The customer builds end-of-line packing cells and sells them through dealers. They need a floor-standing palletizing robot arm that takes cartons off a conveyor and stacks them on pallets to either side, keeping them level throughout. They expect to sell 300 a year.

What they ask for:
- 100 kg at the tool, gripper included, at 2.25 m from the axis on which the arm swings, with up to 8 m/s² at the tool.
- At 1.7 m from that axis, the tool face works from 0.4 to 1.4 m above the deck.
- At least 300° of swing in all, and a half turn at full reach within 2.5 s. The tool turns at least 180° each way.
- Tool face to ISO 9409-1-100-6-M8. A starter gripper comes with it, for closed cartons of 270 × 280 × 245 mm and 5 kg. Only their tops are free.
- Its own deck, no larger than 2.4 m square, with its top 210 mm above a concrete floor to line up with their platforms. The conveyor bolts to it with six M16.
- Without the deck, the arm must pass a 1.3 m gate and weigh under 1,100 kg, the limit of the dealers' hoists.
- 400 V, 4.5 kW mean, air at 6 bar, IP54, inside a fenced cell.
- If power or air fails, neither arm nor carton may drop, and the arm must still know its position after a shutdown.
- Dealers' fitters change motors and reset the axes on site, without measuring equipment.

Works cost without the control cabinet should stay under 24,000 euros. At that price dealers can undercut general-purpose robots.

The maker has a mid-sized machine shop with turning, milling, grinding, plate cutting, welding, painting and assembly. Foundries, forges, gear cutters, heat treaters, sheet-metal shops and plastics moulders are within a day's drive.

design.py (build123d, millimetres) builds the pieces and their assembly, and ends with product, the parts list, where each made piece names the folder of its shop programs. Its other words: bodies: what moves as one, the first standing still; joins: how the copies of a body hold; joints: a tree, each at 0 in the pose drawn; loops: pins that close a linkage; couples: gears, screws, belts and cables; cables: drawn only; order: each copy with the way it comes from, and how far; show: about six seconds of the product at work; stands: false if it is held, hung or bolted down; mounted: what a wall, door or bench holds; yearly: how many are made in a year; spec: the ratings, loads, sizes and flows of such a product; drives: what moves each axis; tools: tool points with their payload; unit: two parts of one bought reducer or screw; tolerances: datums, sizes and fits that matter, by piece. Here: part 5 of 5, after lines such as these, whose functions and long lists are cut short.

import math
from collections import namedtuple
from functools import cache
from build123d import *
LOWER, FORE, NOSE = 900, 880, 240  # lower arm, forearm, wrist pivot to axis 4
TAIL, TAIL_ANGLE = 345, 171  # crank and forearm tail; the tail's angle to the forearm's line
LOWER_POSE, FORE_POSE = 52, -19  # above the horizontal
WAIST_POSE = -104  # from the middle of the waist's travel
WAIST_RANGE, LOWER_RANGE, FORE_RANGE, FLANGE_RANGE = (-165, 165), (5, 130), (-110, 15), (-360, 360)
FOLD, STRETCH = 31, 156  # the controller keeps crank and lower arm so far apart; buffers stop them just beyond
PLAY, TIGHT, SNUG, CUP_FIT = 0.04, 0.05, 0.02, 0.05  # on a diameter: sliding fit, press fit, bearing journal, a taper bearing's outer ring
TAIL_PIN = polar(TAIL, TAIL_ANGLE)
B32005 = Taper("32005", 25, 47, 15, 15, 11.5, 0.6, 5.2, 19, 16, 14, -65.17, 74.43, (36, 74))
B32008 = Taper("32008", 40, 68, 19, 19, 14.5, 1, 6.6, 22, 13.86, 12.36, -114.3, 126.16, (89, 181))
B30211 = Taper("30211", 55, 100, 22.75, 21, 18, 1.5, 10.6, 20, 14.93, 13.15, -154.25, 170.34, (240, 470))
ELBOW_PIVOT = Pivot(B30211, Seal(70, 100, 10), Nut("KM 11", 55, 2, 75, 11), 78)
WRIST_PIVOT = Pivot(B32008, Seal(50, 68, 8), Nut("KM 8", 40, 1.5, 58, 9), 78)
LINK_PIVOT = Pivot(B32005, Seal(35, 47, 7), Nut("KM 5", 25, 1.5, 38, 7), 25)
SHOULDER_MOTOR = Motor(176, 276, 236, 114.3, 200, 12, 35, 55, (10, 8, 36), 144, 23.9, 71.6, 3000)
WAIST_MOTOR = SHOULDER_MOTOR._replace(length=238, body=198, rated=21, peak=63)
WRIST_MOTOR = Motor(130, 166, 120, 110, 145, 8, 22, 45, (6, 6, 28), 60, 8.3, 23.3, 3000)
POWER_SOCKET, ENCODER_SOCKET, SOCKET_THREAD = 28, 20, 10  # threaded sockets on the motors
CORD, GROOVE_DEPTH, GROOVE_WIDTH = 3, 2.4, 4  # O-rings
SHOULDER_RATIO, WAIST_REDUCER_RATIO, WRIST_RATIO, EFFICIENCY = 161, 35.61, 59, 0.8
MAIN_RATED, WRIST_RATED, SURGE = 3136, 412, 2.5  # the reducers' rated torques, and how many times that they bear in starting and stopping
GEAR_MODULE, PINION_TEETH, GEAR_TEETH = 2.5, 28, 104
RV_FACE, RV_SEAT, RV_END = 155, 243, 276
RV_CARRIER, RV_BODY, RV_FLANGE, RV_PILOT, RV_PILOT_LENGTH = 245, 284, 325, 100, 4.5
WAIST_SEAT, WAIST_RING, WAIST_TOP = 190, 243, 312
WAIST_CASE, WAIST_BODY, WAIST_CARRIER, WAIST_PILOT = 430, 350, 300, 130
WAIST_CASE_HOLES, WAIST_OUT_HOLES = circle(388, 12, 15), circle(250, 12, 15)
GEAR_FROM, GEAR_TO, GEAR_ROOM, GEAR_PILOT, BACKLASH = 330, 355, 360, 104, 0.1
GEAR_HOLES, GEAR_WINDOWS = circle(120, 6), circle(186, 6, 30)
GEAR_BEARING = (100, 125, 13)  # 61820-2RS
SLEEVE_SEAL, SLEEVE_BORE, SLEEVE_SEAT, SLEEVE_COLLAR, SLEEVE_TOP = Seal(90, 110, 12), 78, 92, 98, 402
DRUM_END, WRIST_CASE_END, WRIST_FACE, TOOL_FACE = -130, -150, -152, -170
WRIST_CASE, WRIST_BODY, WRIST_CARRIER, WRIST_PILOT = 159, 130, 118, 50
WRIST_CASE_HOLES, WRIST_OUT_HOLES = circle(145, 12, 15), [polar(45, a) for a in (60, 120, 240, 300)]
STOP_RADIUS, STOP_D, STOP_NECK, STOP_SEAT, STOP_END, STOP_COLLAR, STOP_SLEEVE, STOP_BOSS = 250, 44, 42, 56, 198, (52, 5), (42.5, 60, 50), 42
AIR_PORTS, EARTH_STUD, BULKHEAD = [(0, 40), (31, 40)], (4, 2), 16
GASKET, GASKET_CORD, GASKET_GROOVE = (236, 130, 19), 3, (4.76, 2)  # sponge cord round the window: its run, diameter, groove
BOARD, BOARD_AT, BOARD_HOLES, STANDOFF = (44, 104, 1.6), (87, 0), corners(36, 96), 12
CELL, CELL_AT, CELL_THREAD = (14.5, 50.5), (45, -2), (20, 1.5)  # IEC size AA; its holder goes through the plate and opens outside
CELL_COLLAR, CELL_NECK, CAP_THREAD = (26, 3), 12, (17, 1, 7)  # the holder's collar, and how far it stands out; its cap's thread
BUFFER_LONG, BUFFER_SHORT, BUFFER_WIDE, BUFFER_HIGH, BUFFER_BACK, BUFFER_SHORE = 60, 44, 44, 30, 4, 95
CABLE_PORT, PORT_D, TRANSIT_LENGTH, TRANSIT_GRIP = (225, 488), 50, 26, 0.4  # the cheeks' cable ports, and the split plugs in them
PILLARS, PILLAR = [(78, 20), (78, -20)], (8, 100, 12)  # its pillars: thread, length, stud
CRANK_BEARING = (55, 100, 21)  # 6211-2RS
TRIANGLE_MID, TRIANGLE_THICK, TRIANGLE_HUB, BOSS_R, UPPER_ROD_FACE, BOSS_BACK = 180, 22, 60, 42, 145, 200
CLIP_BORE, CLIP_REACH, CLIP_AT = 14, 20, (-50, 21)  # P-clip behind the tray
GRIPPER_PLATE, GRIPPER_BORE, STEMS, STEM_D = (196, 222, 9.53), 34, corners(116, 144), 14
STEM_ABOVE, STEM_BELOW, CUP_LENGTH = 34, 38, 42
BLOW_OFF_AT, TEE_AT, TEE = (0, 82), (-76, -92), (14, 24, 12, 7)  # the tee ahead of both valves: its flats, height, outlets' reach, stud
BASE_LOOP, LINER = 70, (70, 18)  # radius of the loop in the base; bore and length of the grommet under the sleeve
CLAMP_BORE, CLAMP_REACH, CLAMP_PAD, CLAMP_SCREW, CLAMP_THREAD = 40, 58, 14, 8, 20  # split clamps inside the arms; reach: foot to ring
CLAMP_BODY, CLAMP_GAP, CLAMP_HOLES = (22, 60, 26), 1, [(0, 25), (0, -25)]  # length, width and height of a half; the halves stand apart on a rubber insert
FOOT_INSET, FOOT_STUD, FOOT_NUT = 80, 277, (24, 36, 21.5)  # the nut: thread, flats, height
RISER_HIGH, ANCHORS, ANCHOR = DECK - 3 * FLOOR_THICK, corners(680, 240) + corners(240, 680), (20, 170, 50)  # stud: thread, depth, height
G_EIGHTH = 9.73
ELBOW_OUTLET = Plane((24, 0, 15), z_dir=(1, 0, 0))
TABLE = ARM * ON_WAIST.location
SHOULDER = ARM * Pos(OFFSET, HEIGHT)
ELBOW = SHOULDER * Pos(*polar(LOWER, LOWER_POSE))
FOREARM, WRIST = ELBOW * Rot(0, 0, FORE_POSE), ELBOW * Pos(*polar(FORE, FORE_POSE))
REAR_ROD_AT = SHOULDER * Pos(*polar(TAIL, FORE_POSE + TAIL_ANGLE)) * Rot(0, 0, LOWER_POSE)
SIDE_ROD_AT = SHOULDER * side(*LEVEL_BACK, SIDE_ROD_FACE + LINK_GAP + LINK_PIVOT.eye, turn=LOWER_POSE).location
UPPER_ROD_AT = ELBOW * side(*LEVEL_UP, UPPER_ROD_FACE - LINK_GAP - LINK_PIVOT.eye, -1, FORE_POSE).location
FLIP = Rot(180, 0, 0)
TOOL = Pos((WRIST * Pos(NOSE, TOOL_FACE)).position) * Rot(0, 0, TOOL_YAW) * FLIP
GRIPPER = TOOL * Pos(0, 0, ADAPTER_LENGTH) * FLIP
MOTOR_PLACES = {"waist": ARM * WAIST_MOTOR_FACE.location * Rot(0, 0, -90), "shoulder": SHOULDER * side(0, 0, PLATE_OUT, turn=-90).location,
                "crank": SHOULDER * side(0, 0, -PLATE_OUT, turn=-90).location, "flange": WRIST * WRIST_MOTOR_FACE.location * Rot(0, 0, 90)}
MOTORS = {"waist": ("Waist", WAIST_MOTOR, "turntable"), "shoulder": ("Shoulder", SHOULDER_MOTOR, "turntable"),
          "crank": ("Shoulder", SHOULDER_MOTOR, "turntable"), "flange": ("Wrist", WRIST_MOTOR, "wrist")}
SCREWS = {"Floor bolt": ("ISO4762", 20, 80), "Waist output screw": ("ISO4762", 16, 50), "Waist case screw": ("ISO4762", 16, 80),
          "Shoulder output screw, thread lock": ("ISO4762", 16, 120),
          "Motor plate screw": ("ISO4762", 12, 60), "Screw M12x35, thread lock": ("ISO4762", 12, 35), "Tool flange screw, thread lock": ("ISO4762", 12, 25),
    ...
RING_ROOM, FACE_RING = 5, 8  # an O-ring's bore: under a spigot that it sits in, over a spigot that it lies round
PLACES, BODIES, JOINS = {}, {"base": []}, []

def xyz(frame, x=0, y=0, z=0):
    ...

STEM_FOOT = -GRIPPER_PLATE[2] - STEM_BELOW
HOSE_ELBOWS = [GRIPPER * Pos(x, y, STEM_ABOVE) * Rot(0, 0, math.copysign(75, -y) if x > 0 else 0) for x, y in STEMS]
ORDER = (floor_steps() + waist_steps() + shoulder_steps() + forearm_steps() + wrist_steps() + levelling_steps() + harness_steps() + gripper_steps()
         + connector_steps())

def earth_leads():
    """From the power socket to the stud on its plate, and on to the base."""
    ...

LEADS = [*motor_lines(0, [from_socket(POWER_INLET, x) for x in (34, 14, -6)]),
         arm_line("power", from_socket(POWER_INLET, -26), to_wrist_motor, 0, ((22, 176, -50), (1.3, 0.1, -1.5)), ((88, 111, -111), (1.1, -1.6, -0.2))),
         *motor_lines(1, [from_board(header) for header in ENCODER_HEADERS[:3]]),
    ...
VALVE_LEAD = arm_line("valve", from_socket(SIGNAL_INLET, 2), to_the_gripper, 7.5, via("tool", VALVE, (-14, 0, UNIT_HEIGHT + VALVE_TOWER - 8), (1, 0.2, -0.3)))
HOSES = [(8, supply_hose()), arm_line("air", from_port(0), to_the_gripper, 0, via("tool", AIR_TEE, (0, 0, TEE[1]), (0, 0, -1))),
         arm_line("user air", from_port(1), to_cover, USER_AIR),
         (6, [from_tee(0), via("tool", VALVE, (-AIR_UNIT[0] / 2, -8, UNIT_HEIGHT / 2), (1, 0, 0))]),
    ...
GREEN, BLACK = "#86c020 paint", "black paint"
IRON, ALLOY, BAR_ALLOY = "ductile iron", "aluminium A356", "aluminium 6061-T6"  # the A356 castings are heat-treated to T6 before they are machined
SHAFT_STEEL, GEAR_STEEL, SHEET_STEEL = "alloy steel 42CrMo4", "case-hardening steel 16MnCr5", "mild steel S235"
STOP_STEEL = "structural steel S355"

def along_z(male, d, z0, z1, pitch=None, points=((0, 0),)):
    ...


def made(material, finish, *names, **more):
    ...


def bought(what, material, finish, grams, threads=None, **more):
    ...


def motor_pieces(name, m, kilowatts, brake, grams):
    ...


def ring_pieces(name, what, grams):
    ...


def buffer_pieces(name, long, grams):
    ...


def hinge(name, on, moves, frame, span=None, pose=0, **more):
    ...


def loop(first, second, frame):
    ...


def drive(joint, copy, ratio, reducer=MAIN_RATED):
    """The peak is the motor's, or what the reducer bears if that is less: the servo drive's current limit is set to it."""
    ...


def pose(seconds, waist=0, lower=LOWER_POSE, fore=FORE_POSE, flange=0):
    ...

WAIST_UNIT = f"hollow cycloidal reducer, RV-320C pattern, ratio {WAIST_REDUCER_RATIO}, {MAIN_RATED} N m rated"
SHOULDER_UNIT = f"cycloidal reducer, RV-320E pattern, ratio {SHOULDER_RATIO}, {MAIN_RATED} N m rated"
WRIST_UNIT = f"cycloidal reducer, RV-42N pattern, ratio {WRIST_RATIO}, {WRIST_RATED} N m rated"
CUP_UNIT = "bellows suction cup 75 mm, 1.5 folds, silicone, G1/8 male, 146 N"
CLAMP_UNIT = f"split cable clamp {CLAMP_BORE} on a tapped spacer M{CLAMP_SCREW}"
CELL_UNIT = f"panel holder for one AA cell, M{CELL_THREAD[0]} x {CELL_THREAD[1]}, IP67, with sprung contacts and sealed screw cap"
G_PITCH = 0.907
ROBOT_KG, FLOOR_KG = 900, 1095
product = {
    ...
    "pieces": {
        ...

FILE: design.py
        **made(GEAR_STEEL, "steel", "Centre gear", "Waist pinion"),
        **made("steel C45", "blackened steel", "Support shaft", "Cable sleeve", "Tool flange"),
        **made(STOP_STEEL, "blackened steel", "Waist stop"),
        **made(BAR_ALLOY, "black anodised", "Elbow cap", "Pivot cap", "Link cap"),
        **made(BAR_ALLOY, "aluminium", "Gripper adapter", "Gripper plate", "Harness holder"),
        **made(SHEET_STEEL, BLACK, "Connector plate"),
        **made(SHEET_STEEL, GREEN, "Forearm cover", "User cover"),
        **made(SHEET_STEEL, "#7d8f96 paint", "Floor plate", "Floor wing", "Riser foot", "Riser tube", "Riser top"),
        **made("FR4", "green", "Battery board"),
        **motor_pieces("Waist", WAIST_MOTOR, 4.4, 44, (13000, 6000, 2700, 300)),
        **motor_pieces("Shoulder", SHOULDER_MOTOR, 5, 44, (15000, 7000, 2700, 300)),
        **motor_pieces("Wrist", WRIST_MOTOR, 1.3, 12, (4800, 1900, 1000, 200)),
        "Waist reducer case": bought(WAIST_UNIT, "steel", GREEN, 36000),
        "Waist reducer carrier": bought(WAIST_UNIT, "steel", "steel", 41000,
                                        along_z(False, 16, WAIST_SEAT, WAIST_SEAT + 30, points=[(x, -y) for x, y in WAIST_OUT_HOLES])),
        "Waist reducer input": bought(WAIST_UNIT, "steel", "steel", 3000, along_z(False, 6, GEAR_FROM, GEAR_FROM - 15, points=GEAR_HOLES)),
        "Shoulder reducer case": bought(SHOULDER_UNIT, "steel", "steel", 15000),
        "Shoulder reducer carrier": bought(SHOULDER_UNIT, "steel", "steel", 29000),
        "Shoulder input gear": bought(SHOULDER_UNIT, "steel", "steel", 800),
        "Wrist reducer case": bought(WRIST_UNIT, "steel", "blackened steel", 2000),
        "Wrist reducer carrier": bought(WRIST_UNIT, "steel", "steel", 4200, along_z(False, 12, 0, -22, points=WRIST_OUT_HOLES)),
        "Wrist input gear": bought(WRIST_UNIT, "steel", "steel", 300),
        **{f"Key {m.key[0]}": bought("parallel key DIN 6885 A {} x {} x {}".format(*m.key), "steel C45", "steel", g)
           for m, g in ((SHOULDER_MOTOR, 21), (WRIST_MOTOR, 8))},
        "Power plug": bought("angled motor plug, keyed, 8 poles: 3 phases and earth 630 V 46 A, brake pair, thermistor pair", "zinc", "black paint", 190,
                             along_z(False, POWER_SOCKET, 1 - SOCKET_THREAD, 0, 1)),
        "Encoder plug": bought("angled encoder plug, keyed, 10 poles", "zinc", "black paint", 80, along_z(False, ENCODER_SOCKET, 1 - SOCKET_THREAD, 0, 1)),
        **{name: piece for b in (B30211, B32008, B32005)
           for name, piece in ring_pieces(f"Bearing {b.name}", f"taper roller bearing {b.name}, {b.bore} x {b.od} x {b.width}", b.grams).items()},
        **ring_pieces("Gear bearing", "ball bearing 61820-2RS, {} x {} x {}".format(*GEAR_BEARING), (160, 150)),
        **ring_pieces("Crank bearing", "ball bearing 6211-2RS, {} x {} x {}".format(*CRANK_BEARING), (330, 280)),
        **{f"Shaft seal {s.shaft}": bought("rotary shaft seal {} x {} x {}, type A, nbr".format(*s), "rubber NBR", "black rubber", s.od // 2)
           for s in (SLEEVE_SEAL, ELBOW_PIVOT.seal, WRIST_PIVOT.seal, LINK_PIVOT.seal)},
        **{f"Lock nut {n.name}, thread lock": bought(f"slotted bearing nut {n.name}, M{n.d} x {n.pitch}", "steel", "blackened steel", g,
                                                     along_z(False, n.d, 0, n.height, n.pitch))
           for n, g in ((ELBOW_PIVOT.nut, 160), (WRIST_PIVOT.nut, 85), (LINK_PIVOT.nut, 30))},
        **{f"O-ring {bore:.0f}": {"bought": f"ORING {bore:g}x{CORD}"}
           for bore in (*[d - RING_ROOM for d in (WAIST_BODY, RV_BODY, WRIST_BODY)], *[m.spigot + FACE_RING for m in (SHOULDER_MOTOR, WRIST_MOTOR)])},
        **buffer_pieces("Buffer", BUFFER_LONG, (75, 80)),
        **buffer_pieces("Short buffer", BUFFER_SHORT, (54, 58)),
        "Grease nipple": bought("grease nipple DIN 71412 A M6", "steel", "zinc steel", 3, along_z(True, 6, 0, -5.5)),
        "Stop sleeve": bought("polyurethane buffer sleeve {} x {} x {}".format(*STOP_SLEEVE), "TPU", "black rubber", 80),
        "Anchor stud": bought(f"bonded anchor stud M{ANCHOR[0]}, class 8.8, set {ANCHOR[1]} deep in the concrete", "steel", "zinc steel", 120,
                              along_z(True, ANCHOR[0], 0, ANCHOR[2])),
        "Vent plug": bought("screw plug M8 with sealing ring", "steel", "zinc steel", 6, along_z(True, 8, 0, -8)),
        "Levelling foot": bought("steel levelling foot M24 x 240, class 8.8, base 100, 4000 kg", "steel", "zinc steel", 1700,
                                 along_z(True, FOOT_NUT[0], 36, FOOT_STUD)),
        "Pillar": bought("hexagon spacer M{} x {}, male and female".format(*PILLAR), "steel", "zinc steel", 110,
                         [*along_z(True, PILLAR[0], 0, -PILLAR[2]), *along_z(False, PILLAR[0], PILLAR[1], PILLAR[1] - 20)]),
        "Harness transit": bought(f"split cable transit {SLEEVE_BORE}, expanding, IP65, with strain relief, twelve cables", "rubber EPDM", "black rubber", 130),
        "Cheek transit": bought(f"split cable transit {PORT_D}, expanding, with strain relief and conduit tail, two cables", "rubber EPDM", "black rubber",
                                120),
        "Grommet": bought(f"open cable grommet {SLEEVE_BORE}, bore {LINER[0]}", "TPU", "black rubber", 18),
        "Gasket": bought(f"ring of EPDM sponge cord {GASKET_CORD}", "foam", "black rubber", 3),

        "Arm transit": bought(f"split cable transit {PORT_D}, expanding, with strain relief, four cables", "rubber EPDM", "black rubber", 60),
        "Arm clamp": bought(CLAMP_UNIT, BAR_ALLOY, "aluminium", 70,
                            [*along_z(False, CLAMP_SCREW, 0, CLAMP_THREAD),
                             *along_z(False, 4, CLAMP_REACH - CLAMP_GAP / 2, CLAMP_REACH - CLAMP_BODY[2], points=CLAMP_HOLES)]),
        "Clamp cap": bought(CLAMP_UNIT, BAR_ALLOY, "aluminium", 52),
        "Clamp insert": bought(f"slit cable insert {CLAMP_BORE}, six cables", "rubber EPDM", "black rubber", 26),
        "Hose clip": bought(f"rubber-lined P-clip DIN 3016, {CLIP_BORE} x 12", "steel", "zinc steel", 8),
        "Power socket": bought("industrial connector, panel housing size 24B with gasket, levers and modular insert: 12 contacts 40 A 830 V, "
                               "6 of 16 A 500 V, 24 of 10 A, earth", "aluminium A380", BLACK, 380),
        "Power hood": bought("industrial connector, hood size 24B with modular insert and gland M40", "aluminium A380", BLACK, 520),
        "Panel socket": bought("industrial connector, panel housing size 10B with gasket, levers and coded insert, 42 contacts", "aluminium A380", BLACK, 180),
        "Cable hood": bought("industrial connector, hood size 10B with coded insert and gland", "aluminium A380", BLACK, 240),
        "Air bulkhead": bought("push-in bulkhead union, 8 mm, M16 x 1", "brass", "nickel", 35, along_z(True, BULKHEAD, 0, -16, 1)),
        "User socket": bought("panel socket M12, 8 poles, potted, IP67, M16 x 1", "brass", "nickel", 25, along_z(True, BULKHEAD, 0, -16, 1)),
        "Cell holder": bought(CELL_UNIT, "PA6-GF30", "black plastic", 12,
                              [*along_z(True, CELL_THREAD[0], 0, -16, CELL_THREAD[1]),
                               *along_z(False, CAP_THREAD[0], CELL_NECK, CELL_NECK - CAP_THREAD[2] - 2, CAP_THREAD[1])]),
        "Cell cap": bought(CELL_UNIT, "PA6-GF30", "black plastic", 6, along_z(True, CAP_THREAD[0], 0, -CAP_THREAD[2], CAP_THREAD[1])),
        "Holder nut": bought("gland lock nut M{} x {}".format(*CELL_THREAD), "PA6-GF30", "black plastic", 2,
                             along_z(False, CELL_THREAD[0], 0, 6, CELL_THREAD[1])),
        "Backup cell": bought("primary lithium thionyl chloride cell ER14505, size AA, 3.6 V 2.4 Ah", "steel", "#5a3a8a plastic", 19),
        "Standoff": bought(f"hexagon standoff M3 x {STANDOFF}", "brass", "nickel", 2, along_z(False, 3, 0, STANDOFF)),
        "Suction stem": bought("suction cup stem M14 x 1, G1/8 ports", "brass", "brass", 95,
                               [*along_z(True, STEM_D, -GRIPPER_PLATE[2], STEM_ABOVE, 1), *along_z(False, G_EIGHTH, STEM_ABOVE, STEM_ABOVE - 9, G_PITCH),
                                *along_z(False, G_EIGHTH, STEM_FOOT, STEM_FOOT + 9, G_PITCH)]),
        "Cup fitting": bought(CUP_UNIT, "brass", "nickel", 12, along_z(True, G_EIGHTH, 0, 7.5, G_PITCH)),
        "Suction cup": bought(CUP_UNIT, "silicone", "#d8d4c8 plastic", 25),
        "Hose elbow": bought("push-in elbow, 6 mm, G1/8", "brass", "nickel", 14, along_z(True, G_EIGHTH, 0, -7, G_PITCH)),
        "Vacuum valve": bought("bistable 3/2 solenoid valve 24 V 2 W", "aluminium A380", "#1d2f66 plastic", 110),
        "Blow-off valve": bought("2/2 solenoid valve, normally closed, 24 V 2 W", "aluminium A380", "#1d2f66 plastic", 90),
        "Vacuum ejector": bought("vacuum ejector, 1.5 mm nozzle, with non-return valve, blow-off port, filter, four ports and vacuum switch 24 V", "PBT-GF30", "black plastic",
                                 90),
        "Air tee": bought("push-in distributor, 8 mm to two of 6 mm, on an M4 stud", "brass", "nickel", 22, along_z(True, 4, 0, -TEE[3])),
        "Carton": bought("carton of goods", "card", "#9a7040 card", 5000, prop=True),  # it hangs on the cups' vacuum, and rides with the tool
        "Diamond pin": bought("dowel pin, hardened and ground, 28 long, shank 12 n6, diamond head 12 f6", "steel", "ground steel", 20),
        "Dowel 12": {"bought": "ISO2338 12x28"},
        "Dowel 8": {"bought": "ISO2338 8x20"},
        "Floor washer": {"bought": "ISO7089 M20"},
        "Foot nut": {"bought": f"ISO4032 M{FOOT_NUT[0]}"},
        "Anchor nut": {"bought": f"ISO4032 M{ANCHOR[0]}"},
        "Earth nut": {"bought": "ISO4032 M6"},
        "Bulkhead nut": {"bought": f"ISO4035 M{BULKHEAD}x1"},
        "Stem nut": {"bought": f"ISO4035 M{STEM_D}x1"},
        **{name: {"bought": "{} M{}x{}".format(*screw), "finish": "blackened steel"} for name, screw in SCREWS.items()}},
    "bodies": BODIES,
    # A lever latches each hood; seals grip by their rubber and are drawn at their bores' size
    "joins": JOINS + [["Power hood-1", "Power socket-1", "snap"], ["Cable hood-1", "Panel socket-1", "snap"],
                      ["Cable sleeve-1", "Waist reducer carrier-1", "press"]],
    "stands": False,
    "mounted": ["Riser foot-1", *[f"Anchor stud-{k + 1}" for k in range(len(ANCHORS))]],
    "joints": [hinge("waist", "base", "turntable", TABLE * Pos(0, 0, WAIST_RING), WAIST_RANGE, WAIST_POSE),
               hinge("shoulder", "turntable", "lower arm", SHOULDER * Pos(0, 0, RV_SEAT), LOWER_RANGE, LOWER_POSE,
                     after={"crank": LOWER_RANGE[1] + FOLD - TAIL_ANGLE - FORE_POSE}),
               hinge("crank", "turntable", "crank", SHOULDER * Pos(0, 0, -RV_SEAT), FORE_RANGE, FORE_POSE,
                     after={"shoulder": FORE_RANGE[0] + TAIL_ANGLE - FOLD - LOWER_POSE}),
               hinge("elbow", "lower arm", "forearm", ELBOW), hinge("rear rod", "crank", "rear rod", REAR_ROD_AT),
               hinge("triangle", "lower arm", "triangle", ELBOW * Pos(0, 0, TRIANGLE_MID)),
               hinge("side rod", "turntable", "side rod", SIDE_ROD_AT), hinge("wrist", "forearm", "wrist", WRIST),
               hinge("upper rod", "triangle", "upper rod", UPPER_ROD_AT),
               hinge("flange", "wrist", "tool", TOOL * Pos(0, 0, TOOL_FACE - DRUM_END) * FLIP, FLANGE_RANGE),
               hinge("centre gear", "turntable", "centre gear", TABLE * Pos(0, 0, GEAR_ROOM)),
               *[hinge(f"{joint} rotor", body, f"{joint} rotor", MOTOR_PLACES[joint]) for joint, (_, _, body) in MOTORS.items()]],
    "loops": [loop("rear rod", "forearm", FOREARM * Pos(*TAIL_PIN)), loop("side rod", "triangle", SIDE_ROD_AT * Pos(LOWER, 0)),
              loop("upper rod", "wrist", UPPER_ROD_AT * Pos(FORE, 0))],
    "couples": [{"follows": "centre gear", "drive": "waist", "ratio": -WAIST_REDUCER_RATIO, "between": ["Waist reducer input-1", "Waist reducer case-1"],
                 "unit": True},
                {"follows": "waist rotor", "drive": "centre gear", "ratio": -GEAR_TEETH / PINION_TEETH, "between": ["Waist pinion-1", "Centre gear-1"]},
                {"follows": "shoulder rotor", "drive": "shoulder", "ratio": SHOULDER_RATIO, "between": ["Shoulder input gear-1", "Shoulder reducer carrier-1"],
                 "unit": True},
                {"follows": "crank rotor", "drive": "crank", "ratio": -SHOULDER_RATIO, "between": ["Shoulder input gear-2", "Shoulder reducer carrier-2"],
                 "unit": True},
                {"follows": "flange rotor", "drive": "flange", "ratio": WRIST_RATIO, "between": ["Wrist input gear-1", "Wrist reducer carrier-1"],
                 "unit": True}],
    "drives": [drive("waist", 1, WAIST_REDUCER_RATIO * GEAR_TEETH / PINION_TEETH), drive("shoulder", 1, SHOULDER_RATIO), drive("crank", 2, SHOULDER_RATIO),
               drive("flange", 1, WRIST_RATIO, WRIST_RATED)],
    # The payload is the flange's. The light gripper on it has four cups of 146 N: for cartons of 5 kg, with a margin of two on the
    # worst cup at the 8 m/s2 to which the controller holds this tool.
    "tools": [{"on": "Tool flange-1", "at": xyz(TOOL), "payload_kg": 100}],
    # The cabinet, which is left out, takes 380 to 480 V at 6 kVA through an isolator and a 20 A breaker, and feeds two connectors on the base:
    #   power hood: a 400 V servo drive for each motor (15 A, 45 A peak; wrist 4 A, 12 A peak) and a 24 V 1 A relay for each brake,
    #   eight cores a motor with its earth and its thermistor, in one floor lead of 9 x 4, 3 x 1.5, 8 x 2 x 0.5 and an earth of 4 mm2;
    #   the earth also goes to a stud on the connector plate and to the base;
    #   signal hood: 5 V 1 A and an RS-485 pair for each encoder, by way of the battery board, whose 3.6 V cell keeps the turn counts
    #   and is changed from outside, under the screw cap on the connector plate;
    #   24 V 1 A with three outputs (the vacuum valve's two coils, the blow-off valve) and an input (the ejector's switch), in six cores to the tool;
    #   eight spare cores to the socket on the forearm.
    # Its stop buttons and the gate switch open a two-channel safety relay: the drives ramp the arm down at 8 m/s2, and 0.7 s later the relay's
    # delayed contacts take the torque off them and drop the brakes;
    # the bistable valve keeps the vacuum, and the ejector's non-return valve holds it if the air fails.
    # The arm works behind that gate's fence: its linkage has no guards of its own.
    # A fitter inside the fence holds an enabling switch, which stands in for the gate switch; the arm then moves at no more than 250 mm/s at the tool.
    # If the mains fail, a 2 kJ capacitor module on the drives' joined DC link and a buffered 24 V supply let the drives ramp the arm down
    # at 8 m/s2 before the brakes drop.
    # Air at 6 bar comes by two bulkheads: one to the tee on the gripper, one spare to the forearm. To let go, the vacuum valve shuts and the blow-off
    # valve, which has live air from the tee, is pulsed: it fills the cups behind the non-return valve. Without current it stays shut.
    # Open terminals and the board lie only in the connector box, sealed by its gasket and its transit; elsewhere there are whole cables and sealed plugs.
    # The arm's leads are robot cable for 180 degrees of twist a metre.
    "cables": [{"d": d, "finish": finish, "through": way}
               for lines, finish in ((LEADS, "black rubber"), ([VALVE_LEAD], "#d0d0d0 plastic"), (HOSES, "#c8d4dc plastic"),
                                     (earth_leads(), "#a8b820 plastic"))
               for d, way in lines],
    "tolerances": {"Diamond pin": {"features": [{"at": [(12 + SNUG) / 2, 0, -7], "size": [-0.008, 0.003]}]},  # n6 on 12
                   "Turntable": {"features": [{"at": [0, WAIST_TOP + 5, 0], "d": WAIST_BODY, "size": "H7"}]},
                   # h10 on 350 will do: the gear bearing centres the mesh, and the O-ring keeps 14% of squeeze with the spigot to one side
                   "Waist reducer case": {"features": [{"at": [(WAIST_BODY - PLAY) / 2, 0, WAIST_TOP + 1.5], "size": [PLAY - 0.23, PLAY]}]}},
    "order": ORDER,
    "show": [pose(0.6, 0, 36, -32), pose(0.7, 0, 62, -4), pose(2, 166, 84, -12, 90), pose(0.8, 166, 58, -48, 90), pose(0.7, 166, 84, -12, 90), pose(2)],
    "spec": {"grams": 1000 * (ROBOT_KG + FLOOR_KG), "volts": 400, "watts": 4500, "ip": 54, "mates": [["Tool flange-1", "PCD 100"]],
             "flows": [{"of": "air", "bar": 0.6, "in": xyz(GRIPPER, *STEMS[0], STEM_FOOT - 20), "out": xyz(HOSE_ELBOWS[0] * ELBOW_OUTLET.location, z=-4),
                        "bore": 3}]},  # vacuum, from a cup to its hose
}
